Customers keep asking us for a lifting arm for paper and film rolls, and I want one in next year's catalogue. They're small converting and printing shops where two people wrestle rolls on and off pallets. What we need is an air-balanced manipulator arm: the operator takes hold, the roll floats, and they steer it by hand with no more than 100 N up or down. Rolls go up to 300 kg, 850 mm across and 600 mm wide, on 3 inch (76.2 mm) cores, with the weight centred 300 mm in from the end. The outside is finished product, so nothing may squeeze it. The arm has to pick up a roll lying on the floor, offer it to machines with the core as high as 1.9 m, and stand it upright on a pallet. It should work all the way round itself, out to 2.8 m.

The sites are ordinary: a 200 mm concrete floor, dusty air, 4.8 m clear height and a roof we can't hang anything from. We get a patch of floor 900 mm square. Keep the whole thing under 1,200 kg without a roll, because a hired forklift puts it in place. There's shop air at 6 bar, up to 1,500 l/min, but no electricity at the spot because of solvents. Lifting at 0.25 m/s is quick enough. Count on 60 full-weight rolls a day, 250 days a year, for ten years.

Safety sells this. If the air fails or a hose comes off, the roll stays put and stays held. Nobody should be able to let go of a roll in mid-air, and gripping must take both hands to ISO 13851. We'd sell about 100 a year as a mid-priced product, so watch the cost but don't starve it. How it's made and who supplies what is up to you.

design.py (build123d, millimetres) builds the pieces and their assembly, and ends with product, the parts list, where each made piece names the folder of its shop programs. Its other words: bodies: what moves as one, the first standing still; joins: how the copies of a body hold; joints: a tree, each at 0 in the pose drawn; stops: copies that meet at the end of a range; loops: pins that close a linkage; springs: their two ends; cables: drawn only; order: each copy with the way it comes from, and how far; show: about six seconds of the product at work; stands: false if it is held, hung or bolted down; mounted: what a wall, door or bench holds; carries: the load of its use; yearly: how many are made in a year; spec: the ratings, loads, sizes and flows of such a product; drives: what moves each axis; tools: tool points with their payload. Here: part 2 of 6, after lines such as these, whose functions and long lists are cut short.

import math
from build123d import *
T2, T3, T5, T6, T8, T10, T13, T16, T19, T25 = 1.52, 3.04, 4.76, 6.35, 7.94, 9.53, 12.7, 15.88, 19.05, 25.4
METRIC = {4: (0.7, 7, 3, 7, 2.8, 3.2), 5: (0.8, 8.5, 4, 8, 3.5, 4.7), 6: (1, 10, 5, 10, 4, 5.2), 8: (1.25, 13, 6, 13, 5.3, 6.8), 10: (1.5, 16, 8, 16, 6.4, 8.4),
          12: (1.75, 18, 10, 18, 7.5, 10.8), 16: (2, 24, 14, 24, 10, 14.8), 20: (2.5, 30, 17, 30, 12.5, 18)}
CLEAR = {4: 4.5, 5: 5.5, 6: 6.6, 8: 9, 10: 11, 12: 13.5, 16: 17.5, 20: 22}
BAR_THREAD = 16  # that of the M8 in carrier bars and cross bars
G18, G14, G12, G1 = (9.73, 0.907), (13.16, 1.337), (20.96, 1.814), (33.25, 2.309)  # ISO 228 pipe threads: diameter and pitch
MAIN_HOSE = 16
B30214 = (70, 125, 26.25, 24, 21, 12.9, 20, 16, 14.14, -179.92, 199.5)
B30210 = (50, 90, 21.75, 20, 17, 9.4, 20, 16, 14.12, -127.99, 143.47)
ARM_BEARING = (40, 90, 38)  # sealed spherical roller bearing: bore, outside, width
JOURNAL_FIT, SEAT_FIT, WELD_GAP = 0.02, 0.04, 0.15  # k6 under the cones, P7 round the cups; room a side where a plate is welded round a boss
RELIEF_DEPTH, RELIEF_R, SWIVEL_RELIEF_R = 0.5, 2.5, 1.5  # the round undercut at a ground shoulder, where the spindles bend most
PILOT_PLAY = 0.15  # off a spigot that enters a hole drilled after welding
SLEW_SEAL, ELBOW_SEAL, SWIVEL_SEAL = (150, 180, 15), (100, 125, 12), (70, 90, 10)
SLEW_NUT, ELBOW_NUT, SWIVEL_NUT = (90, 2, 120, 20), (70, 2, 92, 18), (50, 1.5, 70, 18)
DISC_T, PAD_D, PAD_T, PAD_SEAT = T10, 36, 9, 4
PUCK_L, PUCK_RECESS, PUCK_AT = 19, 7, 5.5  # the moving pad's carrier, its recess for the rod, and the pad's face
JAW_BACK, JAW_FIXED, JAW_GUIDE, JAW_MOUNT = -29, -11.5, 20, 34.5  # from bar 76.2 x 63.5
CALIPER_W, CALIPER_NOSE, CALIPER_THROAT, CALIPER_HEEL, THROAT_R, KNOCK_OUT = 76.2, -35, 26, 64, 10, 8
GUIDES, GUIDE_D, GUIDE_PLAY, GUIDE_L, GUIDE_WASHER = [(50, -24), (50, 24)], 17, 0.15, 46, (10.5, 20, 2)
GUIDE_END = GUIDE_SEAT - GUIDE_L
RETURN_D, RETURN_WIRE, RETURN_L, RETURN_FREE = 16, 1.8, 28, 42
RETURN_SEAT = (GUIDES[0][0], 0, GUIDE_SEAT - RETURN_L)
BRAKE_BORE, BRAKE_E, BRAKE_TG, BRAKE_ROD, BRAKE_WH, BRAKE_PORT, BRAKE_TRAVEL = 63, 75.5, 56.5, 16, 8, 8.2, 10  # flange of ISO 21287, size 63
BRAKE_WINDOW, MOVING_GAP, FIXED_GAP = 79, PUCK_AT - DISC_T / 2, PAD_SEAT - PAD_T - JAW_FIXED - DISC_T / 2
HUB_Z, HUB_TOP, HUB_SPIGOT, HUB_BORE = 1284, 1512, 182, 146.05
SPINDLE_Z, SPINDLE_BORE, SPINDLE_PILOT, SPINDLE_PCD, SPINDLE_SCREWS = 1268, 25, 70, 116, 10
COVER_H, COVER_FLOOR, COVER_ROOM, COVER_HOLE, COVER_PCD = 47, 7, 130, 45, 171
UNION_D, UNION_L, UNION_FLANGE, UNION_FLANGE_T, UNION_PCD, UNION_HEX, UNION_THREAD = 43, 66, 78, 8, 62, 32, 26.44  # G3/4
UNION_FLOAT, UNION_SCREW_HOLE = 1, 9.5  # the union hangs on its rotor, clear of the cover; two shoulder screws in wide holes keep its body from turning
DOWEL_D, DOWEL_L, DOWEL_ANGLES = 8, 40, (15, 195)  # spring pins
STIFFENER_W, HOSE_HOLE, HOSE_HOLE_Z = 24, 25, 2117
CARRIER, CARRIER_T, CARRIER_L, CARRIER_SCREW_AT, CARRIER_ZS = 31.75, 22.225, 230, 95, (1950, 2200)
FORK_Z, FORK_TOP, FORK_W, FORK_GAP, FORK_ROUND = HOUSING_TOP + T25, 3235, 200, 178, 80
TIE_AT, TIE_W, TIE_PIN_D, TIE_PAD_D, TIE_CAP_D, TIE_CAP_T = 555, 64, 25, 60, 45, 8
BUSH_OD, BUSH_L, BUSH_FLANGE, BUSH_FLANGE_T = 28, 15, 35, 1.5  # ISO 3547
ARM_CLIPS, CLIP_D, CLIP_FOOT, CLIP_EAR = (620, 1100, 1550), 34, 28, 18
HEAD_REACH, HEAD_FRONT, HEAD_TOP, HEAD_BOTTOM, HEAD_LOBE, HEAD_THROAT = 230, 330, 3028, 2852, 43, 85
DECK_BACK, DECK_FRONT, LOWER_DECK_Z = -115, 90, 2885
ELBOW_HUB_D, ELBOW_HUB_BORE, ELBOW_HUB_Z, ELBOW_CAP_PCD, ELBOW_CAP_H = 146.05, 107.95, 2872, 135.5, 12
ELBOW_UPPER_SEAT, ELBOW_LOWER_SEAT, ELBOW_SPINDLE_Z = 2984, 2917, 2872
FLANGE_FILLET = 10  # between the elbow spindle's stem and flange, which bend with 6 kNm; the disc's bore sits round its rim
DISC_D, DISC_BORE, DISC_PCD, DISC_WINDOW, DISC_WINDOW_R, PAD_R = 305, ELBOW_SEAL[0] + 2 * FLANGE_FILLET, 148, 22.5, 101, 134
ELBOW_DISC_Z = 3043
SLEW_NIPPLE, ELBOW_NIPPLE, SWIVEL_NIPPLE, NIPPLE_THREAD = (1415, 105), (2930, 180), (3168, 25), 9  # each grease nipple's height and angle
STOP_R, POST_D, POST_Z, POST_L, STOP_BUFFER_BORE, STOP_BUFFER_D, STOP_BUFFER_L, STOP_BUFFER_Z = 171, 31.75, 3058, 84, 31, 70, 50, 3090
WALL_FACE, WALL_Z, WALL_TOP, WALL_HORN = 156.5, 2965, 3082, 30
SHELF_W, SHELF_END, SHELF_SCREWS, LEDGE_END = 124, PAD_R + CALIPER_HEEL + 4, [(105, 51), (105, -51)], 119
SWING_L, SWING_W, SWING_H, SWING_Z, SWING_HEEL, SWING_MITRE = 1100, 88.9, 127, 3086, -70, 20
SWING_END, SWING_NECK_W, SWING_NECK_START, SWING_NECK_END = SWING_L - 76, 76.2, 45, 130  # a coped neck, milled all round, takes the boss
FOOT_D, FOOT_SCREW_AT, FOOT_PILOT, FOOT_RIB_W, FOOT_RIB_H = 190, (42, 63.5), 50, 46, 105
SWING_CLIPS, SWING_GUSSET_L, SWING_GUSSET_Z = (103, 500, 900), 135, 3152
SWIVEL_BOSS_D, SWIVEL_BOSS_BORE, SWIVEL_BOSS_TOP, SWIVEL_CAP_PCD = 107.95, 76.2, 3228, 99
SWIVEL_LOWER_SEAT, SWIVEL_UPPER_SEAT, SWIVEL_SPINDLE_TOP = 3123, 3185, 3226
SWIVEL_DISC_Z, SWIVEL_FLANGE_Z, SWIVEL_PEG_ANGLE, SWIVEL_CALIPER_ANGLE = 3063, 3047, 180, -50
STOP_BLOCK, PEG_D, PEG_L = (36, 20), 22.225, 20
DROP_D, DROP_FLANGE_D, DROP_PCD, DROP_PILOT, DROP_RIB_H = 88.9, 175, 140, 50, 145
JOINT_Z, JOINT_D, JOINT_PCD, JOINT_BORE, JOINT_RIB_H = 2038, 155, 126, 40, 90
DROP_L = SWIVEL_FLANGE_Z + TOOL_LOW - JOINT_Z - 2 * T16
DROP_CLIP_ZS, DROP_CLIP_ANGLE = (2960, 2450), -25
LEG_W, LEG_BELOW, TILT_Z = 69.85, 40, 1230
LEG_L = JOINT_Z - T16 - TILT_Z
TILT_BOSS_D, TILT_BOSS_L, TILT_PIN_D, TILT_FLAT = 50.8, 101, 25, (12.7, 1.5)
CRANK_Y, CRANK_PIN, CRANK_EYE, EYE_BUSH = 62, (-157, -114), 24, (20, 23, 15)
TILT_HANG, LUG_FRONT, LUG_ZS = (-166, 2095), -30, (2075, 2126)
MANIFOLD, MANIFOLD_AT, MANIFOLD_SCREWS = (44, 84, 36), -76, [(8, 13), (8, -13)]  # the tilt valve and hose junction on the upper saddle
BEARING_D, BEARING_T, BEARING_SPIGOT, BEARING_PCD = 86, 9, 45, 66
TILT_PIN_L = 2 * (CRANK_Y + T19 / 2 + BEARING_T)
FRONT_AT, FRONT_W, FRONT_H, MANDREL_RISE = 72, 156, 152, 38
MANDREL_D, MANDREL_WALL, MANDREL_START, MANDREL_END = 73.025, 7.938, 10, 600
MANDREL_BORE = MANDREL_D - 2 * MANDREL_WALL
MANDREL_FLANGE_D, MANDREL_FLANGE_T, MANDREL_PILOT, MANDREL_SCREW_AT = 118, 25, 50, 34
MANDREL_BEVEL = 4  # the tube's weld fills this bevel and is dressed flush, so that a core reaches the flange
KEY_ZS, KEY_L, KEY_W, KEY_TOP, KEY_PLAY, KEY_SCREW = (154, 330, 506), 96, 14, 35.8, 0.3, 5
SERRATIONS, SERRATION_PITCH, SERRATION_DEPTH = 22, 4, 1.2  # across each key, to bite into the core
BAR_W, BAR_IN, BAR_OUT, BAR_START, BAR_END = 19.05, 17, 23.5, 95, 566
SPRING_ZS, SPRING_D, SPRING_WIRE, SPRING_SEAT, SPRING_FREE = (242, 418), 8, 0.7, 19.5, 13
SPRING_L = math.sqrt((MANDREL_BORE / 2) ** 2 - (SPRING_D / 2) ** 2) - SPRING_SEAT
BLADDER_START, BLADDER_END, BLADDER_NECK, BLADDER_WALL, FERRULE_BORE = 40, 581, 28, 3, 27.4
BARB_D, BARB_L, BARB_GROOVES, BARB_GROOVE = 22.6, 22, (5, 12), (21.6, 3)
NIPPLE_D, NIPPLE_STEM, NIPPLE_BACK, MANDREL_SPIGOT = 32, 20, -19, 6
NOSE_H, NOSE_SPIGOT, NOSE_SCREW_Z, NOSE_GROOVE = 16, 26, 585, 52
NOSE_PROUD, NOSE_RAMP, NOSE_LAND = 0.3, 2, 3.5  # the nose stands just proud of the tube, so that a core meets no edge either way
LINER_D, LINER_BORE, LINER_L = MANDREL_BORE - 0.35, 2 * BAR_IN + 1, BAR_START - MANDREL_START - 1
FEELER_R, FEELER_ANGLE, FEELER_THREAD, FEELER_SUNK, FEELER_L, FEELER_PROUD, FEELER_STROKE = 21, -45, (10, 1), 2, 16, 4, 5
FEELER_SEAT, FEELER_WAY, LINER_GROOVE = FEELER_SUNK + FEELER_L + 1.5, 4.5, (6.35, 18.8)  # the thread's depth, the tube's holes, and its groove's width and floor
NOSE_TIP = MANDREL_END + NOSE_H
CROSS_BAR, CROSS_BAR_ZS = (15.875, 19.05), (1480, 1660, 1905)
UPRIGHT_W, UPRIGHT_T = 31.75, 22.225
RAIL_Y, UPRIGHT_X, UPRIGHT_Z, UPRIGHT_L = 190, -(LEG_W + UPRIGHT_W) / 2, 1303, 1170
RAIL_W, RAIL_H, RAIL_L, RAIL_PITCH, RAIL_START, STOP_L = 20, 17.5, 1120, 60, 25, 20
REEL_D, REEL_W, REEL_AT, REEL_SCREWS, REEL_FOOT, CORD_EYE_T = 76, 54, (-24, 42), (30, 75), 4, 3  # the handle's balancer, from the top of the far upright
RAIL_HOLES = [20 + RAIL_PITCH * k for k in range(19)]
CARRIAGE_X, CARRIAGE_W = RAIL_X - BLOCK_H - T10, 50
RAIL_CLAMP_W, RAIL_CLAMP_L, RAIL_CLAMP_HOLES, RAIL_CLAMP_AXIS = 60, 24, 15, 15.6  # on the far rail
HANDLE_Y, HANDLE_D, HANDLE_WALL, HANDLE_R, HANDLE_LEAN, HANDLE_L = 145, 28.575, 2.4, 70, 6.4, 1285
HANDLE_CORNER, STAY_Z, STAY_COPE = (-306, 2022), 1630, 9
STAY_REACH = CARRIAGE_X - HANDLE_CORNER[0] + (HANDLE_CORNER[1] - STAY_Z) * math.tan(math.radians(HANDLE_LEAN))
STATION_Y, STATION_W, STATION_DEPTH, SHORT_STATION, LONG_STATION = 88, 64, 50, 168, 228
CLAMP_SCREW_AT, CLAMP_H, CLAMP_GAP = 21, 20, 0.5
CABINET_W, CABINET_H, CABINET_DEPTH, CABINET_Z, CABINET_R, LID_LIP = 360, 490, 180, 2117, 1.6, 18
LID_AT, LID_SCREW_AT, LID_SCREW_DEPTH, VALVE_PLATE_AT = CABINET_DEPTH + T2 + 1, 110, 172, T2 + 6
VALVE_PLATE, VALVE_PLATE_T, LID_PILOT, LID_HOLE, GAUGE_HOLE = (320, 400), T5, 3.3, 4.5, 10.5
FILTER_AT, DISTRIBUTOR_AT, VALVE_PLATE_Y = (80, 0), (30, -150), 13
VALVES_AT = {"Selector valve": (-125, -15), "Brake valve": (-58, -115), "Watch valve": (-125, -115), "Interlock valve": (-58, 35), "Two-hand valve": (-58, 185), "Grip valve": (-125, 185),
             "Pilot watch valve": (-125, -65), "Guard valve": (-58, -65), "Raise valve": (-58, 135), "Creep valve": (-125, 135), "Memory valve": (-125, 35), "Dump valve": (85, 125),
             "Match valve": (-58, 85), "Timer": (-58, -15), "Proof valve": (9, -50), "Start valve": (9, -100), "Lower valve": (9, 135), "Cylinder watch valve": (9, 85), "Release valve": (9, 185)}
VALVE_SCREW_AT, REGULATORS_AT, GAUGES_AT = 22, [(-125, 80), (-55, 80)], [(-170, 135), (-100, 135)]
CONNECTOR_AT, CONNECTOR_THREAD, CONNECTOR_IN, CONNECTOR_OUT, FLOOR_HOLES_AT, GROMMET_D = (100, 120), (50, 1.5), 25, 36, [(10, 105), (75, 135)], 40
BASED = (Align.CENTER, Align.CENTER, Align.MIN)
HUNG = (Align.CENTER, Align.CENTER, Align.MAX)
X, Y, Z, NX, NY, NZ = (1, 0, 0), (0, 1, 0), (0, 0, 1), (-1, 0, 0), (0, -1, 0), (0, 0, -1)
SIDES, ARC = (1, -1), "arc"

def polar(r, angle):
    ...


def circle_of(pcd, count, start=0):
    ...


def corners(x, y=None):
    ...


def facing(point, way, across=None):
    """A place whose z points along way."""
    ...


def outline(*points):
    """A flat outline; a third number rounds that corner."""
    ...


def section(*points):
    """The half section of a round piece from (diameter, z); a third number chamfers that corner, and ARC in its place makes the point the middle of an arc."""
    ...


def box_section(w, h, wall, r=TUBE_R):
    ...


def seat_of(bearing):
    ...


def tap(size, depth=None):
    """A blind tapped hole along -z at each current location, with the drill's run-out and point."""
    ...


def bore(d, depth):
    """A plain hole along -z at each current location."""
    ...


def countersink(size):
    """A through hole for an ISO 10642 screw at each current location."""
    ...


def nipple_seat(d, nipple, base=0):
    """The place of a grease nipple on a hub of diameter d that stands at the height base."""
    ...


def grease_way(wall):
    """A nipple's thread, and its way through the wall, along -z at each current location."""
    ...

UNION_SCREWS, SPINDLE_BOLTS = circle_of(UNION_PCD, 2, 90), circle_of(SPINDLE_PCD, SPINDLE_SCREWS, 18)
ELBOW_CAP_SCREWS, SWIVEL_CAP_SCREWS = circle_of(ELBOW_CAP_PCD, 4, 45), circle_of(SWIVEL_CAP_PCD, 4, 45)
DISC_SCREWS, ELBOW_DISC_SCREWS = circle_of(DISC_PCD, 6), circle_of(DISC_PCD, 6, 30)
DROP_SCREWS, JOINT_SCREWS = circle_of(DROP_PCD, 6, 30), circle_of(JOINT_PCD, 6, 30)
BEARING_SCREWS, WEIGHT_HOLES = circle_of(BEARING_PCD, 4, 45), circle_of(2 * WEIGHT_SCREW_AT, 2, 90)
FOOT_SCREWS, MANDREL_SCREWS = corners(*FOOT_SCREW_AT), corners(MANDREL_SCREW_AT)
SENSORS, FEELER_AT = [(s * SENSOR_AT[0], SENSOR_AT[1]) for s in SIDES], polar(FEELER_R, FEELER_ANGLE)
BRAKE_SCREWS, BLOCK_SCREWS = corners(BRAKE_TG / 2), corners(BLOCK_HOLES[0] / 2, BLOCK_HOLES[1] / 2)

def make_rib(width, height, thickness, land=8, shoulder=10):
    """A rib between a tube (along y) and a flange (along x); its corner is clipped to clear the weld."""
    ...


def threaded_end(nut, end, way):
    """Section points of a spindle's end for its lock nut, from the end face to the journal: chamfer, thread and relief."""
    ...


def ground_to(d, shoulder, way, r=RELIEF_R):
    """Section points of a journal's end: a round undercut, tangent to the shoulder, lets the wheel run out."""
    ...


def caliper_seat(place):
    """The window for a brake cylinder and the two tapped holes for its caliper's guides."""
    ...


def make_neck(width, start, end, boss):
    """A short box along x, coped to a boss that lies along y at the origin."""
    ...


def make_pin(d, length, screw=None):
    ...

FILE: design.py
def make_stop_wall():
    """Stands between the cheeks behind the disc; the post lies in its slot."""
    edge = [(FORK_GAP / 2, 0), (FORK_GAP / 2, HEAD_TOP - WALL_Z), (WALL_HORN, WALL_TOP - WALL_Z), (POST_D / 2, WALL_TOP - WALL_Z), (POST_D / 2, POST_Z - WALL_Z)]
    with BuildPart() as wall:
        extrude(outline(*edge, *[(-x, y) for x, y in reversed(edge)]), T13)
    return wall.part


def make_stop_post():
    with BuildPart() as post:
        Cylinder(POST_D / 2, POST_L, align=BASED)
        chamfer(post.edges().sort_by(Axis.Z)[-1], 1)
    return post.part


def make_head_front():
    with BuildPart() as plate:
        Box(FORK_GAP, HEAD_TOP - LOWER_DECK_Z - 2 * T13, T13, align=(Align.CENTER, Align.MIN, Align.MIN))
    return plate.part


def make_ledge(back, thickness, boss=0):
    """Carries a caliper's shelf, and is forked round the brake cylinder; about the joint's axis."""
    half, notch, root = SHELF_W / 2, BRAKE_WINDOW / 2, PAD_R - BRAKE_E / 2 - 0.75
    edge = [*back, (LEDGE_END, half, 4), (LEDGE_END, notch), (root, notch)]
    with BuildPart() as ledge:
        extrude(outline(*[(x, -y, *r) for x, y, *r in edge], *reversed(edge)), thickness)
        if boss:
            Hole(boss / 2 + WELD_GAP)
        with Locations(*SHELF_SCREWS):
            Hole(5)
    return ledge.part


def make_elbow_ledge():
    return make_ledge([(DECK_FRONT, SHELF_W / 2)], T16)


def make_caliper_shelf():
    root, half, nose = DECK_FRONT + 1, SHELF_W / 2, CALIPER_W / 2 + 4
    with BuildPart() as shelf:
        extrude(outline((root, -half, 4), (PAD_R + 25, -half, 40), (SHELF_END, -nose, 10), (SHELF_END, nose, 10), (PAD_R + 25, half, 40), (root, half, 4)), T13)
        caliper_seat(Pos(PAD_R, 0))
        with Locations((root, 0)):
            Box(30, BRAKE_WINDOW, 100, mode=Mode.SUBTRACT)
        with Locations(*SHELF_SCREWS):
            Hole(CLEAR[10] / 2)
    return shelf.part


def make_elbow_hub():
    top, upper, lower = HEAD_TOP - ELBOW_HUB_Z, ELBOW_UPPER_SEAT - ELBOW_HUB_Z, ELBOW_LOWER_SEAT - ELBOW_HUB_Z
    with BuildPart() as hub:
        revolve(section((seat_of(B30214), 0, 1), (ELBOW_HUB_D, 0), (ELBOW_HUB_D, top), (seat_of(B30214), top, 1), (seat_of(B30214), upper), (ELBOW_HUB_BORE, upper), (ELBOW_HUB_BORE, lower), (seat_of(B30214), lower)), Axis.Z)
        with Locations(Rot(180, 0, 0)), Locations(*ELBOW_CAP_SCREWS):
            tap(4)
        with Locations(nipple_seat(ELBOW_HUB_D, ELBOW_NIPPLE, ELBOW_HUB_Z)):
            grease_way((ELBOW_HUB_D - ELBOW_HUB_BORE) / 2)
    return hub.part


def make_elbow_cap():
    with BuildPart() as cap:
        revolve(section((0, -2), (B30214[1] - 0.2, -2, 0.5), (B30214[1] - 0.2, 0), (ELBOW_HUB_D - 2, 0), (ELBOW_HUB_D - 2, 5), (120, 5), (90, ELBOW_CAP_H), (0, ELBOW_CAP_H)), Axis.Z)
        with Locations(Rot(180, 0, 0) * Pos(0, 0, 2)):
            bore(100, 4)
        with Locations(*ELBOW_CAP_SCREWS):
            Hole(CLEAR[4] / 2)
    return cap.part


def make_elbow_spindle():
    cone, flange, top = ELBOW_UPPER_SEAT + B30214[2] - ELBOW_SPINDLE_Z, ELBOW_DISC_Z + DISC_T - ELBOW_SPINDLE_Z, SWING_Z - T16 - ELBOW_SPINDLE_Z
    out, rise = polar(FLANGE_FILLET, 135)
    with BuildPart() as spindle:
        revolve(section((0, 0), *threaded_end(ELBOW_NUT, 0, 1), *ground_to(B30214[0], cone, 1), (B30214[0] + 12, cone), (B30214[0] + 12, cone + 3), (ELBOW_SEAL[0], cone + 3, 2),
                        (ELBOW_SEAL[0], flange - FLANGE_FILLET), (DISC_BORE + 2 * out, flange - FLANGE_FILLET + rise, ARC), (DISC_BORE, flange),
                        (FOOT_D, flange, 0.5), (FOOT_D, top, 0.5), (FOOT_PILOT - PILOT_PLAY, top), (FOOT_PILOT - PILOT_PLAY, top + 6, 1), (0, top + 6)), Axis.Z)
        with Locations(*FOOT_SCREWS):
            Hole(8)
        with Locations(*ELBOW_DISC_SCREWS):
            Hole(4)
    return spindle.part


def make_brake_disc():
    with BuildPart() as disc:
        Cylinder(DISC_D / 2, DISC_T, align=BASED)
        Hole(DISC_BORE / 2 + 0.2)
        with Locations(*circle_of(2 * DISC_WINDOW_R, 6)):
            Hole(DISC_WINDOW / 2)
        with Locations((0, 0, DISC_T)), Locations(*DISC_SCREWS):
            countersink(8)
    return disc.part


# Swing arm and swivel joint

def make_swing_foot():
    with BuildPart() as foot:
        Cylinder(FOOT_D / 2, T16, align=BASED)
        Hole(FOOT_PILOT / 2)
        with Locations(*FOOT_SCREWS):
            Hole(CLEAR[16] / 2)
    return foot.part


SWING_HEEL_FACE = Pos(SWING_HEEL, 0, 0) * Rot(0, SWING_MITRE, 0)


def make_swing_tube():
    with BuildPart() as tube:
        extrude(Plane.YZ.offset(SWING_END) * box_section(SWING_W, SWING_H, T6), SWING_HEEL - SWING_END - 40)
        with Locations(SWING_HEEL_FACE):
            Box(200, 200, 300, align=(Align.MAX, Align.CENTER, Align.CENTER), mode=Mode.SUBTRACT)
        with Locations(*[(x, -CLIP_FOOT, SWING_H / 2) for x in SWING_CLIPS]):
            bore(6, 8)
    return tube.part


def make_stop_block():
    # Under the swing tube, for the swivel's peg
    with BuildPart() as block:
        Box(*STOP_BLOCK, T10, align=BASED)
    return block.part


def make_stop_peg():
    with BuildPart() as peg:
        Cylinder(PEG_D / 2, PEG_L, align=BASED)
    return peg.part


def make_swing_end():
    with BuildPart() as plate:
        extrude(outline(*[(*p, 8) for p in corners(SWING_W / 2 - 1.5, SWING_H / 2 + 2.5)]), T3)
    return plate.part


def make_foot_rib():
    return make_rib(FOOT_RIB_W, FOOT_RIB_H, T8, land=6)


def make_swing_neck():
    return make_neck(SWING_NECK_W, SWING_NECK_START, SWING_NECK_END, SWIVEL_BOSS_D)


def make_swing_gusset():
    """Lies level between the tube's side and the boss, whose axis is the origin."""
    with BuildPart() as gusset:
        extrude(outline((-SWING_GUSSET_L, SWING_W / 2), (15, SWING_W / 2), (15, SWIVEL_BOSS_D / 2 + 9, 3), (-20, SWIVEL_BOSS_D / 2 + 12), (-SWING_GUSSET_L, SWING_W / 2 + 5)), T8)
        Hole(SWIVEL_BOSS_D / 2 + WELD_GAP)
    return gusset.part


def make_swivel_ledge():
    return make_ledge([(25, 42), (85, SHELF_W / 2)], T13, SWIVEL_BOSS_D)


def make_swivel_boss():
    top, lower, upper = SWIVEL_BOSS_TOP - SWING_Z, SWIVEL_LOWER_SEAT - SWING_Z, SWIVEL_UPPER_SEAT - SWING_Z
    with BuildPart() as boss:
        revolve(section((seat_of(B30210), 0, 1), (SWIVEL_BOSS_D, 0), (SWIVEL_BOSS_D, top), (seat_of(B30210), top, 1), (seat_of(B30210), upper), (SWIVEL_BOSS_BORE, upper), (SWIVEL_BOSS_BORE, lower), (seat_of(B30210), lower)), Axis.Z)
        with Locations((0, 0, top)), Locations(*SWIVEL_CAP_SCREWS):
            tap(4)
        with Locations(nipple_seat(SWIVEL_BOSS_D, SWIVEL_NIPPLE, SWING_Z)):
            grease_way((SWIVEL_BOSS_D - SWIVEL_BOSS_BORE) / 2)
    return boss.part


def make_swivel_cap():
    with BuildPart() as cap:
        Cylinder(SWIVEL_BOSS_D / 2 + 1, T3, align=BASED)
        with Locations(*SWIVEL_CAP_SCREWS):
            Hole(CLEAR[4] / 2)
    return cap.part


def make_swivel_spindle():
    disc, cone, top = SWIVEL_DISC_Z - SWIVEL_FLANGE_Z, SWIVEL_LOWER_SEAT - B30210[2] - SWIVEL_FLANGE_Z, SWIVEL_SPINDLE_TOP - SWIVEL_FLANGE_Z
    with BuildPart() as spindle:
        revolve(section((0, top), *threaded_end(SWIVEL_NUT, top, -1), *ground_to(B30210[0], cone, -1, SWIVEL_RELIEF_R), (B30210[0] + 10, cone), (B30210[0] + 10, cone - 3), (SWIVEL_SEAL[0], cone - 3, 1.5), (SWIVEL_SEAL[0], disc + DISC_T),
                        (DISC_BORE, disc + DISC_T, 1), (DISC_BORE, disc), (DROP_FLANGE_D, disc, 0.5), (DROP_FLANGE_D, 0, 0.5), (DROP_PILOT - PILOT_PLAY, 0), (DROP_PILOT - PILOT_PLAY, -6, 1), (0, -6)), Axis.Z)
        with Locations(*DROP_SCREWS):
            Hole(6)
        with Locations(*DISC_SCREWS):
            Hole(4)
    return spindle.part


# Calipers

def make_caliper_body():
    with BuildPart() as body:
        with Locations((CALIPER_NOSE, 0, JAW_BACK)):
            Box(CALIPER_HEEL - CALIPER_NOSE, CALIPER_W, JAW_MOUNT - JAW_BACK, align=(Align.MIN, Align.CENTER, Align.MIN))
        extrude(Plane.XZ * outline((CALIPER_NOSE, JAW_FIXED), (CALIPER_THROAT, JAW_FIXED, THROAT_R), (CALIPER_THROAT, JAW_GUIDE, THROAT_R), (CALIPER_NOSE, JAW_GUIDE)), CALIPER_W, both=True, mode=Mode.SUBTRACT)
        with Locations((0, 0, JAW_MOUNT)):
            bore(PAD_D + 0.2, JAW_MOUNT - JAW_FIXED + PAD_SEAT)
            with Locations(*GUIDES):
                bore(GUIDE_D, JAW_MOUNT - JAW_BACK)
            with Locations(*BRAKE_SCREWS):
                tap(6)
            with Locations(RETURN_SEAT[:2]):
                bore(RETURN_D + 1, JAW_MOUNT - RETURN_SEAT[2])
        with Locations(facing((0, 0, JAW_BACK), NZ)):
            bore(KNOCK_OUT, JAW_FIXED - JAW_BACK)  # a punch drives the worn pad out
        with Locations(*[facing((*p, JAW_BACK), NZ) for p in GUIDES]):
            bore(GUIDE_WASHER[1] + 1, GUIDE_END - JAW_BACK)
    return body.part


def make_caliper_spring():
    with BuildPart() as spring:
        Cylinder(RETURN_D / 2, RETURN_L, align=BASED)
        Hole(RETURN_D / 2 - RETURN_WIRE)
    return spring.part


def make_guide_sleeve():
    """Screwed to a shelf; the caliper slides on two of them, so that both pads press."""
    d = GUIDE_D - GUIDE_PLAY
    with BuildPart() as sleeve:
        revolve(section((10.5, 0), (d, 0), (d, GUIDE_L, 0.4), (10.5, GUIDE_L)), Axis.Z)
    return sleeve.part


def make_pad_carrier():
    """Slides in the caliper; the pad is bonded over the screw's head."""
    with BuildPart() as carrier:
        Cylinder(PAD_D / 2, PUCK_L, align=BASED)
        chamfer(carrier.edges().sort_by(Axis.Z)[-1], 0.5)
        with Locations((0, 0, PUCK_L)):
            countersink(10)
        with Locations(Rot(180, 0, 0)):
            bore(BRAKE_ROD + 0.5, PUCK_RECESS)
    return carrier.part


# Drop tube

def make_round_flange(d, bore_d, screws, hole):
    with BuildPart() as flange:
        Cylinder(d / 2, T16, align=BASED)
        Hole(bore_d / 2)
        with Locations(*screws):
            Hole(hole / 2)
    return flange.part


def make_drop_flange():
    return make_round_flange(DROP_FLANGE_D, DROP_PILOT, DROP_SCREWS, CLEAR[12])


def make_upper_joint_flange():
    return make_round_flange(JOINT_D, JOINT_BORE, JOINT_SCREWS, 12)


def make_lower_joint_flange():
    return make_round_flange(JOINT_D, JOINT_BORE, JOINT_SCREWS, CLEAR[12])


def make_joint_pilot():
    # Centres the two halves of the drop tube
    with BuildPart() as ring:
        revolve(section((28, -T16), (JOINT_BORE - PILOT_PLAY, -T16), (JOINT_BORE - PILOT_PLAY, 10, 1), (28, 10)), Axis.Z)
    return ring.part


def make_drop_tube():
    with BuildPart() as tube:
        Cylinder(DROP_D / 2, DROP_L, align=BASED)
        Hole(DROP_D / 2 - T6)
        with Locations(Rot(0, 0, DROP_CLIP_ANGLE)), Locations(*[facing((DROP_D / 2, 0, z - JOINT_Z - T16), X) for z in DROP_CLIP_ZS]):
            bore(6, 10)
    return tube.part


def make_drop_rib():
    return make_rib((DROP_FLANGE_D - DROP_D) / 2 - 3, DROP_RIB_H, T8, land=9)


def make_joint_rib():
    return make_rib((JOINT_D - DROP_D) / 2 - 2, JOINT_RIB_H, T8, land=6)


def make_leg_rib():
    return make_rib((JOINT_D - LEG_W) / 2 - 2, JOINT_RIB_H, T8, land=6)


def make_lug_saddle():
    half = CRANK_Y - T19 / 2
    with BuildPart() as saddle:
        extrude(outline((-18, -half), (-18, half), (-100, half), (-100, -half)), T13)
        Hole(DROP_D / 2 + WELD_GAP)
        with Locations((MANIFOLD_AT, 0)), Locations(*MANIFOLD_SCREWS):
            Hole(2.5)
    return saddle.part


def make_cylinder_lug():
    """About the cylinder's hanging pin."""
    front, low, high = LUG_FRONT - TILT_HANG[0], LUG_ZS[0] - TILT_HANG[1], LUG_ZS[1] + T13 - TILT_HANG[1]
    with BuildPart() as lug:
        extrude(outline((front, low), (front, high), (65, high), (-24, 24, 20), (-24, low, 20)), T19)
        Hole(EYE_BUSH[1] / 2)
    return lug.part


def make_leg():
    """The square lower tube, from the tilt axis."""
    with BuildPart() as tube:
        extrude(Plane.XY.offset(-LEG_BELOW) * box_section(LEG_W, LEG_W, T6), LEG_L + LEG_BELOW)
        with Locations(facing((0, 0, 0), Y)):
            Hole(TILT_BOSS_D / 2 + WELD_GAP)
    return tube.part


def make_tilt_boss():
    with BuildPart() as boss:
        Cylinder(TILT_BOSS_D / 2, TILT_BOSS_L)
        Hole(TILT_PIN_D / 2)
        with Locations(facing((0, -TILT_BOSS_D / 2, 0), NY)):
            bore(8, TILT_BOSS_D / 2)
    return boss.part


def make_tilt_pin():
    with BuildPart() as pin:
        add(make_pin(TILT_PIN_D, TILT_PIN_L))
        with Locations((0, -TILT_PIN_D / 2, 0)):  # flat for the set screw
            Box(TILT_PIN_D, 2 * TILT_FLAT[1], TILT_FLAT[0], mode=Mode.SUBTRACT)
    return pin.part


# Tilt bracket and mandrel

def make_crank_plate():
    tip = Vector(CRANK_PIN) + Vector(polar(CRANK_EYE / math.sin(math.radians(10.5)), 210))
    with BuildPart() as plate:
        extrude(outline((FRONT_AT, -28), (FRONT_AT, 90), (25, 90, 25), (-44, 42, 40), (-90, -37, 150), (tip.X, tip.Y, CRANK_EYE), (-86, -124, 60), (-26, -54, 40), (30, -46, 40)), T19)
        Hole(BEARING_SPIGOT / 2)
        with Locations(CRANK_PIN):
            Hole(EYE_BUSH[1] / 2)
        with Locations(*BEARING_SCREWS):
            Hole(3)
    return plate.part


def make_tilt_bearing():
    with BuildPart() as housing:
        revolve(section((BUSH_OD, -T19, 0.5), (BEARING_SPIGOT - PILOT_PLAY, -T19, 1), (BEARING_SPIGOT - PILOT_PLAY, 0), (BEARING_D, 0), (BEARING_D, BEARING_T, 1.5), (BUSH_OD, BEARING_T)), Axis.Z)
        with Locations((0, 0, BEARING_T)), Locations(*BEARING_SCREWS):
            countersink(6)
    return housing.part


def make_front_plate():
    with BuildPart() as plate:
        extrude(outline(*[(*p, 6) for p in corners(FRONT_W / 2, FRONT_H / 2)]), T19)
        Hole(MANDREL_PILOT / 2)
        with Locations(*SENSORS):
            Hole(6)
        with Locations(*MANDREL_SCREWS):
            Hole(CLEAR[12] / 2)
    return plate.part


def make_mandrel_flange():
    with BuildPart() as flange:
        revolve(section((NIPPLE_STEM + 0.5, -MANDREL_SPIGOT), (MANDREL_PILOT - PILOT_PLAY, -MANDREL_SPIGOT, 1), (MANDREL_PILOT - PILOT_PLAY, 0), (MANDREL_FLANGE_D, 0, 0.5), (MANDREL_FLANGE_D, MANDREL_FLANGE_T, 1),
                        (MANDREL_D + 0.2, MANDREL_FLANGE_T, MANDREL_BEVEL), (MANDREL_D + 0.2, MANDREL_START), (NIPPLE_STEM + 0.5, MANDREL_START)), Axis.Z)
        with Locations(*MANDREL_SCREWS):
            Hole(6)
        with Locations(FEELER_AT):
            Hole(FEELER_WAY / 2)
    return flange.part


ROWS = [Rot(0, 0, 90 * k) for k in range(4)]


def make_mandrel_tube():
    with BuildPart() as tube:
        revolve(section((MANDREL_BORE, MANDREL_START), (MANDREL_D, MANDREL_START), (MANDREL_D, MANDREL_END), (MANDREL_BORE, MANDREL_END)), Axis.Z)
        with BuildSketch(*[row * Plane.YZ.location for row in ROWS]):
            with Locations(*[(0, z) for z in KEY_ZS]):
                SlotOverall(KEY_L, KEY_W, rotation=90)
        extrude(amount=MANDREL_D, mode=Mode.SUBTRACT)
        with Locations(facing((0, 0, NOSE_SCREW_Z), X)):
            Hole(3)
    return tube.part


def make_key_bar():
    """Lies along x with its keys toward +z; z counts from the mandrel's axis."""
    with BuildPart() as bar:
        with Locations((BAR_START, 0, BAR_IN)):
            Box(BAR_END - BAR_START, BAR_W, BAR_OUT - BAR_IN, align=(Align.MIN, Align.CENTER, Align.MIN))
        with BuildSketch(Plane.XY.offset(BAR_OUT)):
            with Locations(*[(z, 0) for z in KEY_ZS]):
                SlotOverall(KEY_L - KEY_PLAY, KEY_W - KEY_PLAY)
        extrude(amount=KEY_TOP - BAR_OUT)
        with BuildSketch(Plane.XZ):
            with Locations(*[(z, KEY_TOP) for z in KEY_ZS]), GridLocations(SERRATION_PITCH, 0, SERRATIONS, 1):
                RegularPolygon(SERRATION_DEPTH, 4)
        extrude(amount=KEY_W, both=True, mode=Mode.SUBTRACT)
        with Locations(*[(z, 0, BAR_OUT) for z in SPRING_ZS]):
            bore(SPRING_D + 1, BAR_OUT - SPRING_SEAT)
        with Locations(*[(z, 0, KEY_TOP) for z in KEY_ZS]):  # screws in these hold the bar out while the bladder goes in
            tap(KEY_SCREW)
    return bar.part


def make_key_spring():
    with BuildPart() as spring:
        Cylinder(SPRING_D / 2, SPRING_L, align=BASED)
        Hole(SPRING_D / 2 - SPRING_WIRE)
    return spring.part


def make_bladder_liner():
    # Bonded in the tube with epoxy, it backs the bladder between its nipple and the key bars
    with BuildPart() as liner:
        revolve(section((LINER_BORE, 0), (LINER_D, 0), (LINER_D, LINER_L, 1), (LINER_BORE, LINER_L, 1)), Axis.Z)
        with Locations((LINER_GROOVE[1], 0)):
            Box(LINER_D, LINER_GROOVE[0], LINER_L, align=(Align.MIN, Align.CENTER, Align.MIN), mode=Mode.SUBTRACT)
    return liner.part


def barb(root, way):
    """Section points of a grooved barb, from its shoulder to its tip."""
    d, width = BARB_GROOVE
    grooves = [(size, root + way * z) for at in BARB_GROOVES for size, z in ((BARB_D, at), (d, at), (d, at + width), (BARB_D, at + width))]
    return [(NIPPLE_D, root), (BARB_D, root), *grooves, (BARB_D, root + way * BARB_L, 1.5)]


def make_root_nipple():
    with BuildPart() as nipple:
        revolve(section((G18[0], NIPPLE_BACK), (NIPPLE_STEM, NIPPLE_BACK, 1), (NIPPLE_STEM, MANDREL_START), (NIPPLE_D, MANDREL_START), *barb(BLADDER_START, 1),
                        (8.8, BLADDER_START + BARB_L), (8.8, NIPPLE_BACK + 10), (G18[0], NIPPLE_BACK + 10)), Axis.Z)
    return nipple.part


def make_end_nipple():
    with BuildPart() as nipple:
        revolve(section((0, BLADDER_END + 10), (NIPPLE_D, BLADDER_END + 10), *barb(BLADDER_END, -1), (0, BLADDER_END - BARB_L)), Axis.Z)
    return nipple.part


def make_mandrel_nose():
    root, seat, r = MANDREL_END - NOSE_SPIGOT, BLADDER_END + 10, MANDREL_D / 2
    with BuildPart() as nose:
        with BuildSketch(Plane.XZ):
            with BuildLine():
                Polyline((r - 14, NOSE_TIP), (0, NOSE_TIP), (0, seat), (NIPPLE_D / 2 + 1, seat), (NIPPLE_D / 2 + 1, root), (MANDREL_BORE / 2 - 1.2, root),
                         (MANDREL_BORE / 2 - 0.2, root + 1), (MANDREL_BORE / 2 - 0.2, NOSE_SCREW_Z - 3.5), (NOSE_GROOVE / 2, NOSE_SCREW_Z - 3.5), (NOSE_GROOVE / 2, NOSE_SCREW_Z + 3.5),
                         (MANDREL_BORE / 2 - 0.2, NOSE_SCREW_Z + 3.5), (MANDREL_BORE / 2 - 0.2, MANDREL_END), (r - NOSE_PROUD, MANDREL_END),
                         (r + NOSE_PROUD, MANDREL_END + NOSE_RAMP), (r + NOSE_PROUD, MANDREL_END + NOSE_LAND))
                RadiusArc((r + NOSE_PROUD, MANDREL_END + NOSE_LAND), (r - 14, NOSE_TIP), -24)
            make_face()
        revolve(axis=Axis.Z)
        with Locations((*FEELER_AT, NOSE_TIP)):
            bore(FEELER_THREAD[0], FEELER_SEAT)
            bore(FEELER_THREAD[0] - FEELER_THREAD[1], FEELER_SEAT + 2 * FEELER_THREAD[1])
            bore(FEELER_WAY, NOSE_H + NOSE_SPIGOT)
    return nose.part


# Handle

CROSS_BAR_L, CROSS_BAR_X = 2 * RAIL_Y - UPRIGHT_T, -(LEG_W + CROSS_BAR[0]) / 2


def make_cross_bar():
    with BuildPart() as bar:
        Box(CROSS_BAR[0], CROSS_BAR_L, CROSS_BAR[1])
        with Locations(*[facing((0, s * CROSS_BAR_L / 2, 0), (0, s, 0)) for s in SIDES]):
            tap(8, BAR_THREAD)
    return bar.part


RAIL_STOPS = (RAIL_START - STOP_L / 2, RAIL_START + RAIL_L + STOP_L / 2)

def make_upright():
    with BuildPart() as bar:
        Box(UPRIGHT_W, UPRIGHT_T, UPRIGHT_L, align=BASED)
        with Locations(*[facing((-UPRIGHT_W / 2, 0, RAIL_START + z), NX) for z in RAIL_HOLES]):
            tap(5)
        with Locations(*[facing((-UPRIGHT_W / 2, 0, z), NX) for z in RAIL_STOPS]):
            tap(6)
        with Locations(*[facing((UPRIGHT_W / 2, 0, UPRIGHT_L - z), X) for z in REEL_SCREWS]):
            tap(5)
        with Locations(*[facing((CROSS_BAR_X - UPRIGHT_X, 0, z - UPRIGHT_Z), Y) for z in CROSS_BAR_ZS]):
            Hole(CLEAR[8] / 2)
    return bar.part


BLOCK_SPAN = HANDLE_CORNER[1] - STAY_Z
CARRIAGE_SCREWS = [(x, y + z) for z in (0, BLOCK_SPAN) for x, y in BLOCK_SCREWS]
RAIL_CLAMP_SCREWS = [(x, y + BLOCK_SPAN / 2) for x, y in corners(RAIL_CLAMP_HOLES / 2)]


def make_carriage_plate():
    """Its two ears reach inward, to the loop and the stay."""
    edge, ear, top = CARRIAGE_W / 2, RAIL_Y - HANDLE_Y + 22, BLOCK_SPAN + 30
    with BuildPart() as plate:
        extrude(outline((-edge, -30, 5), (ear, -30, 10), (ear, 30, 10), (edge, 70, 20), (edge, top - 100, 20), (ear, top - 60, 10), (ear, top, 10), (-edge, top, 5)), T10)
        with Locations(*CARRIAGE_SCREWS, *RAIL_CLAMP_SCREWS):
            Hole(CLEAR[5] / 2)
        with Locations((0, BLOCK_SPAN)):  # for the balancer's cord
            Hole(3)
    return plate.part


def make_handle_loop():
    """From the corner of its upper bends."""
    top, (drop, back) = CARRIAGE_X - HANDLE_CORNER[0], polar(HANDLE_L, HANDLE_LEAN)
    side = [(top, HANDLE_Y, 0), (0, HANDLE_Y, 0), (-back, HANDLE_Y, -drop)]
    with BuildPart() as loop:
        with BuildLine() as path:
            FilletPolyline(*side, *[(x, -y, z) for x, y, z in reversed(side)], radius=HANDLE_R)
        with BuildSketch(Plane(side[0], z_dir=NX)):
            Circle(HANDLE_D / 2)
            Circle(HANDLE_D / 2 - HANDLE_WALL, mode=Mode.SUBTRACT)
        sweep(path=path.wire())
    return loop.part


def make_handle_stay():
    """Runs along x from the loop's centre line to the carriage plate, coped to the loop."""
    with BuildPart() as stay:
        with BuildSketch(Plane.YZ.offset(STAY_COPE)):
            Circle(HANDLE_D / 2)
            Circle(HANDLE_D / 2 - HANDLE_WALL, mode=Mode.SUBTRACT)
        extrude(amount=STAY_REACH - STAY_COPE)
        Cylinder(HANDLE_D / 2, 80, rotation=(0, HANDLE_LEAN, 0), mode=Mode.SUBTRACT)
    return stay.part


CLAMP_REACH = HANDLE_Y - STATION_Y


def make_clamp_half(reach, screw):
    """Half of a split clamp on the loop; y runs toward the other side of the loop."""
    edge = CLAMP_SCREW_AT + 7
    with BuildPart() as half:
        extrude(outline((CLAMP_GAP, -edge), (CLAMP_H, -edge, 2), (CLAMP_H, max(reach, edge), 2), (CLAMP_GAP, max(reach, edge))), T16)
        Hole(HANDLE_D / 2)
        with Locations(*[facing((0, s * CLAMP_SCREW_AT, T16 / 2), X) for s in SIDES]):
            Hole(screw / 2)
        if reach:
            with Locations(facing((0, CLAMP_REACH, T16 / 2), X)):
                Hole(3)
    return half.part


def make_clamp_arm():
    return make_clamp_half(CLAMP_REACH + 12, 5)


def make_clamp_cap():
    return make_clamp_half(0, CLEAR[5])


# Cabinet: x runs across the back, y up, z toward the cover

CABINET_SCREWS = [(s * CARRIER_SCREW_AT, z - CABINET_Z) for z in CARRIER_ZS for s in SIDES]
CABINET_HOSE = (0, HOSE_HOLE_Z - CABINET_Z)


def pan(width, height, depth):
    """A sheet pan that is open toward +z, with the corners left open for the bends."""
    bend = CABINET_R + T2
    for long, short, plane in ((width, height, Plane.XZ), (height, width, Plane.YZ)):
        outer, inner = long / 2, long / 2 - T2
        extrude(plane * outline((-outer, depth), (-outer, 0, bend), (outer, 0, bend), (outer, depth), (inner, depth), (inner, T2, CABINET_R), (-inner, T2, CABINET_R), (-inner, depth)), short / 2 - bend, both=True)


LID_SCREWS = [(x, s) for s in SIDES for x in (-LID_SCREW_AT, LID_SCREW_AT)]
LID_W, LID_H = CABINET_W + 2 * T2 + 1, CABINET_H + 2 * T2 + 0.1
CABINET_TOP_HOLES, CABINET_FLOOR_HOLES = [(*CONNECTOR_AT, CONNECTOR_THREAD[0] + 0.5)], [*[(*p, GROMMET_D) for p in FLOOR_HOLES_AT], *[(*p, 30.5) for p in REGULATORS_AT]]


def make_cabinet():
    with BuildPart() as box:
        pan(CABINET_W, CABINET_H, CABINET_DEPTH)
        with Locations(*CABINET_SCREWS):
            Hole(CLEAR[8] / 2)
        with Locations(CABINET_HOSE):
            Hole(GROMMET_D / 2)
        for side, holes in ((1, CABINET_TOP_HOLES), (-1, CABINET_FLOOR_HOLES)):
            for x, z, d in holes + [(s * LID_SCREW_AT, LID_SCREW_DEPTH, LID_PILOT) for s in SIDES]:
                with Locations(facing((x, side * CABINET_H / 2, z), (0, side, 0))):
                    bore(d, 4)
        with Locations(*[facing((CABINET_W / 2, y, z), X) for y, z in GAUGES_AT]):
            bore(GAUGE_HOLE, 4)
    return box.part


def make_cabinet_cover():
    with BuildPart() as cover:
        pan(LID_W, LID_H, LID_LIP)
        with Locations(*[facing((x, s * LID_H / 2, LID_AT - LID_SCREW_DEPTH), (0, s, 0)) for x, s in LID_SCREWS]):
            bore(LID_HOLE, 4)
    return cover.part


VALVE_SCREWS = [(x + s * VALVE_SCREW_AT, y) for x, y in (FILTER_AT, DISTRIBUTOR_AT, *VALVES_AT.values()) for s in SIDES]


def make_valve_plate():
    with BuildPart() as plate:
        extrude(outline(*[(x, y + VALVE_PLATE_Y, 8) for x, y in corners(VALVE_PLATE[0] / 2, VALVE_PLATE[1] / 2)]), VALVE_PLATE_T)
        with Locations(*CABINET_SCREWS):
            Hole(CLEAR[8] / 2)
        with Locations(CABINET_HOSE):
            Hole(HOSE_HOLE / 2)
        with Locations(*VALVE_SCREWS):
            Hole(2.5)
    return plate.part


# Standard parts

def hex_key(across, depth, z):
    extrude(Plane.XY.offset(z) * Face(Wire.make_polygon(circle_of(across / math.cos(math.pi / 6), 6))), -depth, mode=Mode.SUBTRACT)


def hexagon(across, z, height):
    extrude(Plane.XY.offset(z) * Face(Wire.make_polygon(circle_of(across / math.cos(math.pi / 6), 6))), height)


def make_socket_screw(size, length):
    with BuildPart() as screw:
        revolve(section((0, -length), (size, -length, 0.6), (size, 0), (METRIC[size][1], 0), (METRIC[size][1], size, size / 12), (0, size)), Axis.Z)
        hex_key(METRIC[size][2], 0.55 * size, size)
    return screw.part


def make_countersunk_screw(size, length):
    with BuildPart() as screw:
        revolve(section((0, -length), (size, -length, size / 10), (size, -0.62 * size), (2.24 * size, 0), (0, 0)), Axis.Z)
        hex_key(round(0.63 * size), 0.44 * size, 0)
    return screw.part


def make_set_screw(size, length):
    with BuildPart() as screw:
        revolve(section((0, -length), (size, -length, 0.6), (size, 0), (0, 0)), Axis.Z)
        hex_key(size / 2, 0.39 * length, 0)
    return screw.part


def make_nut(size, height=None, across=None):
    with BuildPart() as nut:
        hexagon(across or METRIC[size][3], 0, height or METRIC[size][5])
        Hole(size / 2)
    return nut.part


def make_nylon_nut():
    """ISO 7040, M16."""
    with BuildPart() as nut:
        hexagon(METRIC[16][3], 0, METRIC[16][5])
        Cylinder(11, 19.6, align=BASED)
        Hole(8)
    return nut.part


def make_spring_pin():
    with BuildPart() as pin:
        Cylinder(DOWEL_D / 2, DOWEL_L, align=HUNG)
        chamfer(pin.edges().filter_by(GeomType.CIRCLE), 1.8, 0.75)
        Hole(DOWEL_D / 2 - 1.5)
        with Locations((0, -DOWEL_D / 2)):
            Box(0.96, DOWEL_D, DOWEL_L, align=HUNG, mode=Mode.SUBTRACT)
    return pin.part


def make_ring(bore_d, outside, height):
    with BuildPart() as ring:
        Cylinder(outside / 2, height, align=BASED)
        Hole(bore_d / 2)
    return ring.part


def make_rod(d, start, end):
    with BuildPart() as rod:
        revolve(section((0, start), (d, start, d / 12), (d, end, d / 12), (0, end)), Axis.Z)
    return rod.part


def make_tapping_screw():
    with BuildPart() as screw:
        revolve(section((0, -9.5), (4.2, -9.5, 1), (4.2, 0), (8, 0), (8, 3.1, 1.2), (0, 3.1)), Axis.Z)
        hex_key(2.5, 1.8, 3.1)
    return screw.part


def make_shoulder_screw(length):
    """ISO 7379, shoulder 20, thread M16."""
    with BuildPart() as screw:
        revolve(section((0, -length - 22), (16, -length - 22, 1), (16, -length), (19.96, -length), (19.96, 0), (30, 0), (30, 14, 1), (0, 14)), Axis.Z)
        hex_key(10, 8, 14)
    return screw.part


def make_bearing_cup(size):
    _, outside, _, _, width, _, _, angle, _, apex, _ = size
    slope = 2 * math.tan(math.radians(angle))
    with BuildPart() as cup:
        revolve(section((0.2 - apex * slope, 0), (outside, 0, 1.5), (outside, width), (0.2 + (width - apex) * slope, width)), Axis.Z)
    return cup.part


def make_bearing_cone(size):
    """The inner ring with its rollers and cage; the cup's back lies on z = 0."""
    d, outside, total, width, _, roller, rollers, angle, lean, apex, middle = size
    half = math.radians(angle - lean)
    slope, length = 2 * math.tan(math.radians(lean) - half), 0.68 * width
    low, high = total - 0.87 * width, total - 0.19 * width
    small, large = (low - apex) * slope + 0.1, (high - apex) * slope + 0.1
    cage, flare = (d + outside) / 2 + 0.4 * roller, 0.82 * width * math.tan(math.radians(lean))
    start, end = (low + high) / 2 - 0.41 * width, (low + high) / 2 + 0.41 * width
    with BuildPart() as cone:
        revolve(section((cage - flare - 0.24 * roller, start), (cage - flare, start), (cage + flare, end), (cage + flare - 0.24 * roller, end)), Axis.Z)
        with Locations(*[Rot(0, 0, 360 * k / rollers) * Pos(0, 0, apex) * Rot(0, lean, 0) * Pos(0, 0, middle) for k in range(rollers)]):
            Cone((middle - length / 2) * math.tan(half), (middle + length / 2) * math.tan(half), length)
        revolve(section((d, total - width), (small + 0.24 * roller, total - width), (small + 0.24 * roller, low), (small, low), (large, high), (large + 0.7 * roller, high), (large + 0.7 * roller, total), (d, total, 2 if d >= 70 else 1.5)), Axis.Z)
    return cone.part


def make_arm_bearing_outer():
    """The outer ring with its two seals."""
    _, outside, width = ARM_BEARING
    with BuildPart() as ring:
        revolve(section((78, 0), (outside, 0, 1.5), (outside, width, 1.5), (78, width), (78, width - 1), (54.2, width - 1), (54.2, width - 3), (76, width - 3), (81, width / 2, ARC),
                        (76, 3), (54.2, 3), (54.2, 1), (78, 1)), Axis.Z)
    return ring.part


def make_arm_bearing_inner():
    d, _, width = ARM_BEARING
    with BuildPart() as ring:
        revolve(section((d, 0, 1), (54, 0), (54, 4), (76.5, 4), (80.9, width / 2, ARC), (76.5, width - 4), (54, width - 4), (54, width), (d, width, 1)), Axis.Z)
    return ring.part


def make_bronze_bush():
    with BuildPart() as bush:
        revolve(section((TIE_PIN_D, -BUSH_FLANGE_T), (BUSH_FLANGE, -BUSH_FLANGE_T), (BUSH_FLANGE, 0), (BUSH_OD, 0), (BUSH_OD, BUSH_L, 0.5), (TIE_PIN_D, BUSH_L, 0.3)), Axis.Z)
    return bush.part


GREASE_NIPPLE_D = 6  # thread, major diameter
GREASE_NIPPLE_DEEP = 5.5  # length of the thread
GREASE_NIPPLE_AF = 7  # hexagon, across flats
GREASE_NIPPLE_BODY = 3  # height of the hexagon
GREASE_NIPPLE_ANGLE = 0  # the head's lean from the thread's axis
GREASE_NIPPLE_Z = 3  # height at which the head's axis leaves the thread's
GREASE_NIPPLE_OUT = 0  # along the head's axis to its foot
GREASE_NIPPLE_HEAD = 6.5  # diameter of the head's bead, which the coupler grips


def make_grease_nipple_nipple():
    lean = math.radians(GREASE_NIPPLE_ANGLE)
    along = (math.sin(lean), 0, math.cos(lean))
    with BuildPart() as nipple:
        Cylinder(GREASE_NIPPLE_D / 2, GREASE_NIPPLE_DEEP, align=(Align.CENTER, Align.CENTER, Align.MAX))
        chamfer(nipple.edges().group_by(Axis.Z)[0], 0.6)
        with BuildSketch():
            RegularPolygon(GREASE_NIPPLE_AF / 2, 6, major_radius=False, rotation=30)  # a flat faces +x
        extrude(amount=GREASE_NIPPLE_BODY)
        with BuildSketch(Plane(origin=(0, 0, GREASE_NIPPLE_Z), x_dir=(along[2], 0, -along[0]), z_dir=(0, -1, 0))):  # half the head
            f = GREASE_NIPPLE_OUT
            Polygon((0, 0), (3, 0), (3, f), (2.45, f + 1.4), (2.45, f + 2.8), (GREASE_NIPPLE_HEAD / 2, f + 3.8), (GREASE_NIPPLE_HEAD / 2, f + 4.9), (1.6, f + 7.5), (0, f + 7.5), align=None)
        revolve(axis=Axis((0, 0, GREASE_NIPPLE_Z), along))
        with Locations(Plane(origin=(0, 0, GREASE_NIPPLE_Z), x_dir=(along[2], 0, -along[0]), z_dir=along).offset(GREASE_NIPPLE_OUT + 7.5)):
            Cylinder(1, 1, mode=Mode.SUBTRACT)
            with Locations((0, 0, -0.9)):
                Sphere(0.9)  # the ball that closes it
        with Locations((0, 0, -GREASE_NIPPLE_DEEP)):
            Cylinder(1.25, GREASE_NIPPLE_DEEP + GREASE_NIPPLE_Z, align=(Align.CENTER, Align.CENTER, Align.MIN), mode=Mode.SUBTRACT)
    return nipple.part


def make_brake_pad():
    with BuildPart() as pad:
        Cylinder(PAD_D / 2, PAD_T, align=BASED)
        chamfer(pad.edges().sort_by(Axis.Z)[-1], 0.5)
    return pad.part


def make_lip_seal(size):
    d, outside, width = size
    with BuildPart() as seal:
        revolve(section((d + 3, 0), (outside, 0, 0.5), (outside, width), (outside - 4, width), (outside - 4, 2.5), (d + 7, 2.5), (d + 6, 0.8 * width), (d + 2, 0.8 * width), (d, 0.6 * width)), Axis.Z)
    return seal.part


def make_lock_nut(size):
    d, _, outside, width = size
    with BuildPart() as nut:
        revolve(section((d, 0), (outside - 10, 0), (outside, 3), (outside, width), (d, width)), Axis.Z)
        with PolarLocations(outside / 2, 4):
            Box(7, 8, 2 * width, mode=Mode.SUBTRACT)
        with Locations(*[(*p, width) for p in circle_of((d + outside) / 2, 4, 45)]):  # the sockets of its locking screws, which a straight key reaches down the bore
            bore(3, 3)
    return nut.part


def make_union_body():
    """Its flange floats inside the cover, from z = 0 up; the cover slides over the body once the rotor is tight."""
    with BuildPart() as body:
        revolve(section((MAIN_HOSE + 0.2, -UNION_L), (UNION_D, -UNION_L, 3), (UNION_D, 0), (UNION_FLANGE, 0), (UNION_FLANGE, UNION_FLANGE_T), (20.1, UNION_FLANGE_T),
                        (20.1, -20), (30.1, -20), (30.1, -40), (MAIN_HOSE + 0.2, -40)), Axis.Z)
        with Locations(*UNION_SCREWS):
            Hole(3)
    return body.part


COVER_Z = HUB_Z - COVER_H
UNION_Z = COVER_Z + COVER_FLOOR + UNION_FLOAT


def make_union_rotor():
    seat, neck = SPINDLE_Z - UNION_Z, UNION_FLANGE_T + 1
    with BuildPart() as rotor:
        hexagon(UNION_HEX, neck, seat - neck)
        Hole(MAIN_HOSE / 2 + 0.1)
        revolve(section((14, -39.9), (30, -39.9), (30, -20.1), (20, -20.1), (20, neck), (UNION_THREAD, neck), (UNION_THREAD, seat + 14, 1),
                        (MAIN_HOSE + 0.2, seat + 14), (MAIN_HOSE + 0.2, neck), (14, neck)), Axis.Z)
    return rotor.part


UNION_SCREW_D = 8  # shoulder diameter, h8
UNION_SCREW_L = 10  # shoulder length, +0.25 / 0
UNION_SCREW_M = 6  # thread, major diameter
UNION_SCREW_PITCH = 1  # thread pitch
UNION_SCREW_B = 11  # thread length below the shoulder, neck included
UNION_SCREW_NECK = 4.58  # neck diameter between thread and shoulder
UNION_SCREW_NECKW = 2.6  # neck length, without thread
UNION_SCREW_RELIEF = 2  # grinding relief under the head, where the shoulder doesn't guide
UNION_SCREW_HEAD = 13  # head diameter
UNION_SCREW_K = 5.5  # head height
UNION_SCREW_HEX = 4  # hexagon socket, across flats
UNION_SCREW_SOCKET = 3.3  # socket depth


def make_union_screw():
    """ISO 7379; the shoulder's end lies on z = 0."""
    hanging = (Align.CENTER, Align.CENTER, Align.MAX)
    with BuildPart() as screw:
        with Locations((0, 0, UNION_SCREW_L + UNION_SCREW_K)):
            Cylinder(UNION_SCREW_HEAD / 2, UNION_SCREW_K, align=hanging)
        chamfer(screw.edges().group_by(Axis.Z)[-1], 0.04 * UNION_SCREW_HEAD)
        with BuildSketch(Plane.XY.offset(UNION_SCREW_L + UNION_SCREW_K)):
            RegularPolygon(UNION_SCREW_HEX / 2, 6, major_radius=False)
        extrude(amount=-UNION_SCREW_SOCKET, mode=Mode.SUBTRACT)
        with Locations((0, 0, UNION_SCREW_L)):
            Cylinder(0.47 * UNION_SCREW_D, UNION_SCREW_RELIEF, align=hanging)
        with Locations((0, 0, UNION_SCREW_L - UNION_SCREW_RELIEF)):
            Cylinder(UNION_SCREW_D / 2, UNION_SCREW_L - UNION_SCREW_RELIEF, align=hanging)  # the ground shoulder
        chamfer(screw.edges().group_by(Axis.Z)[0], 0.03 * UNION_SCREW_D)
        Cylinder(UNION_SCREW_NECK / 2, UNION_SCREW_NECKW, align=hanging)
        with Locations((0, 0, -UNION_SCREW_NECKW)):
            Cylinder(UNION_SCREW_M / 2, UNION_SCREW_B - UNION_SCREW_NECKW, align=hanging)  # the thread, at its major diameter
        chamfer(screw.edges().group_by(Axis.Z)[0], 0.6 * UNION_SCREW_PITCH)
    return screw.part


def port_depth(port):
    return round(0.45 * port[0] + 3.6)
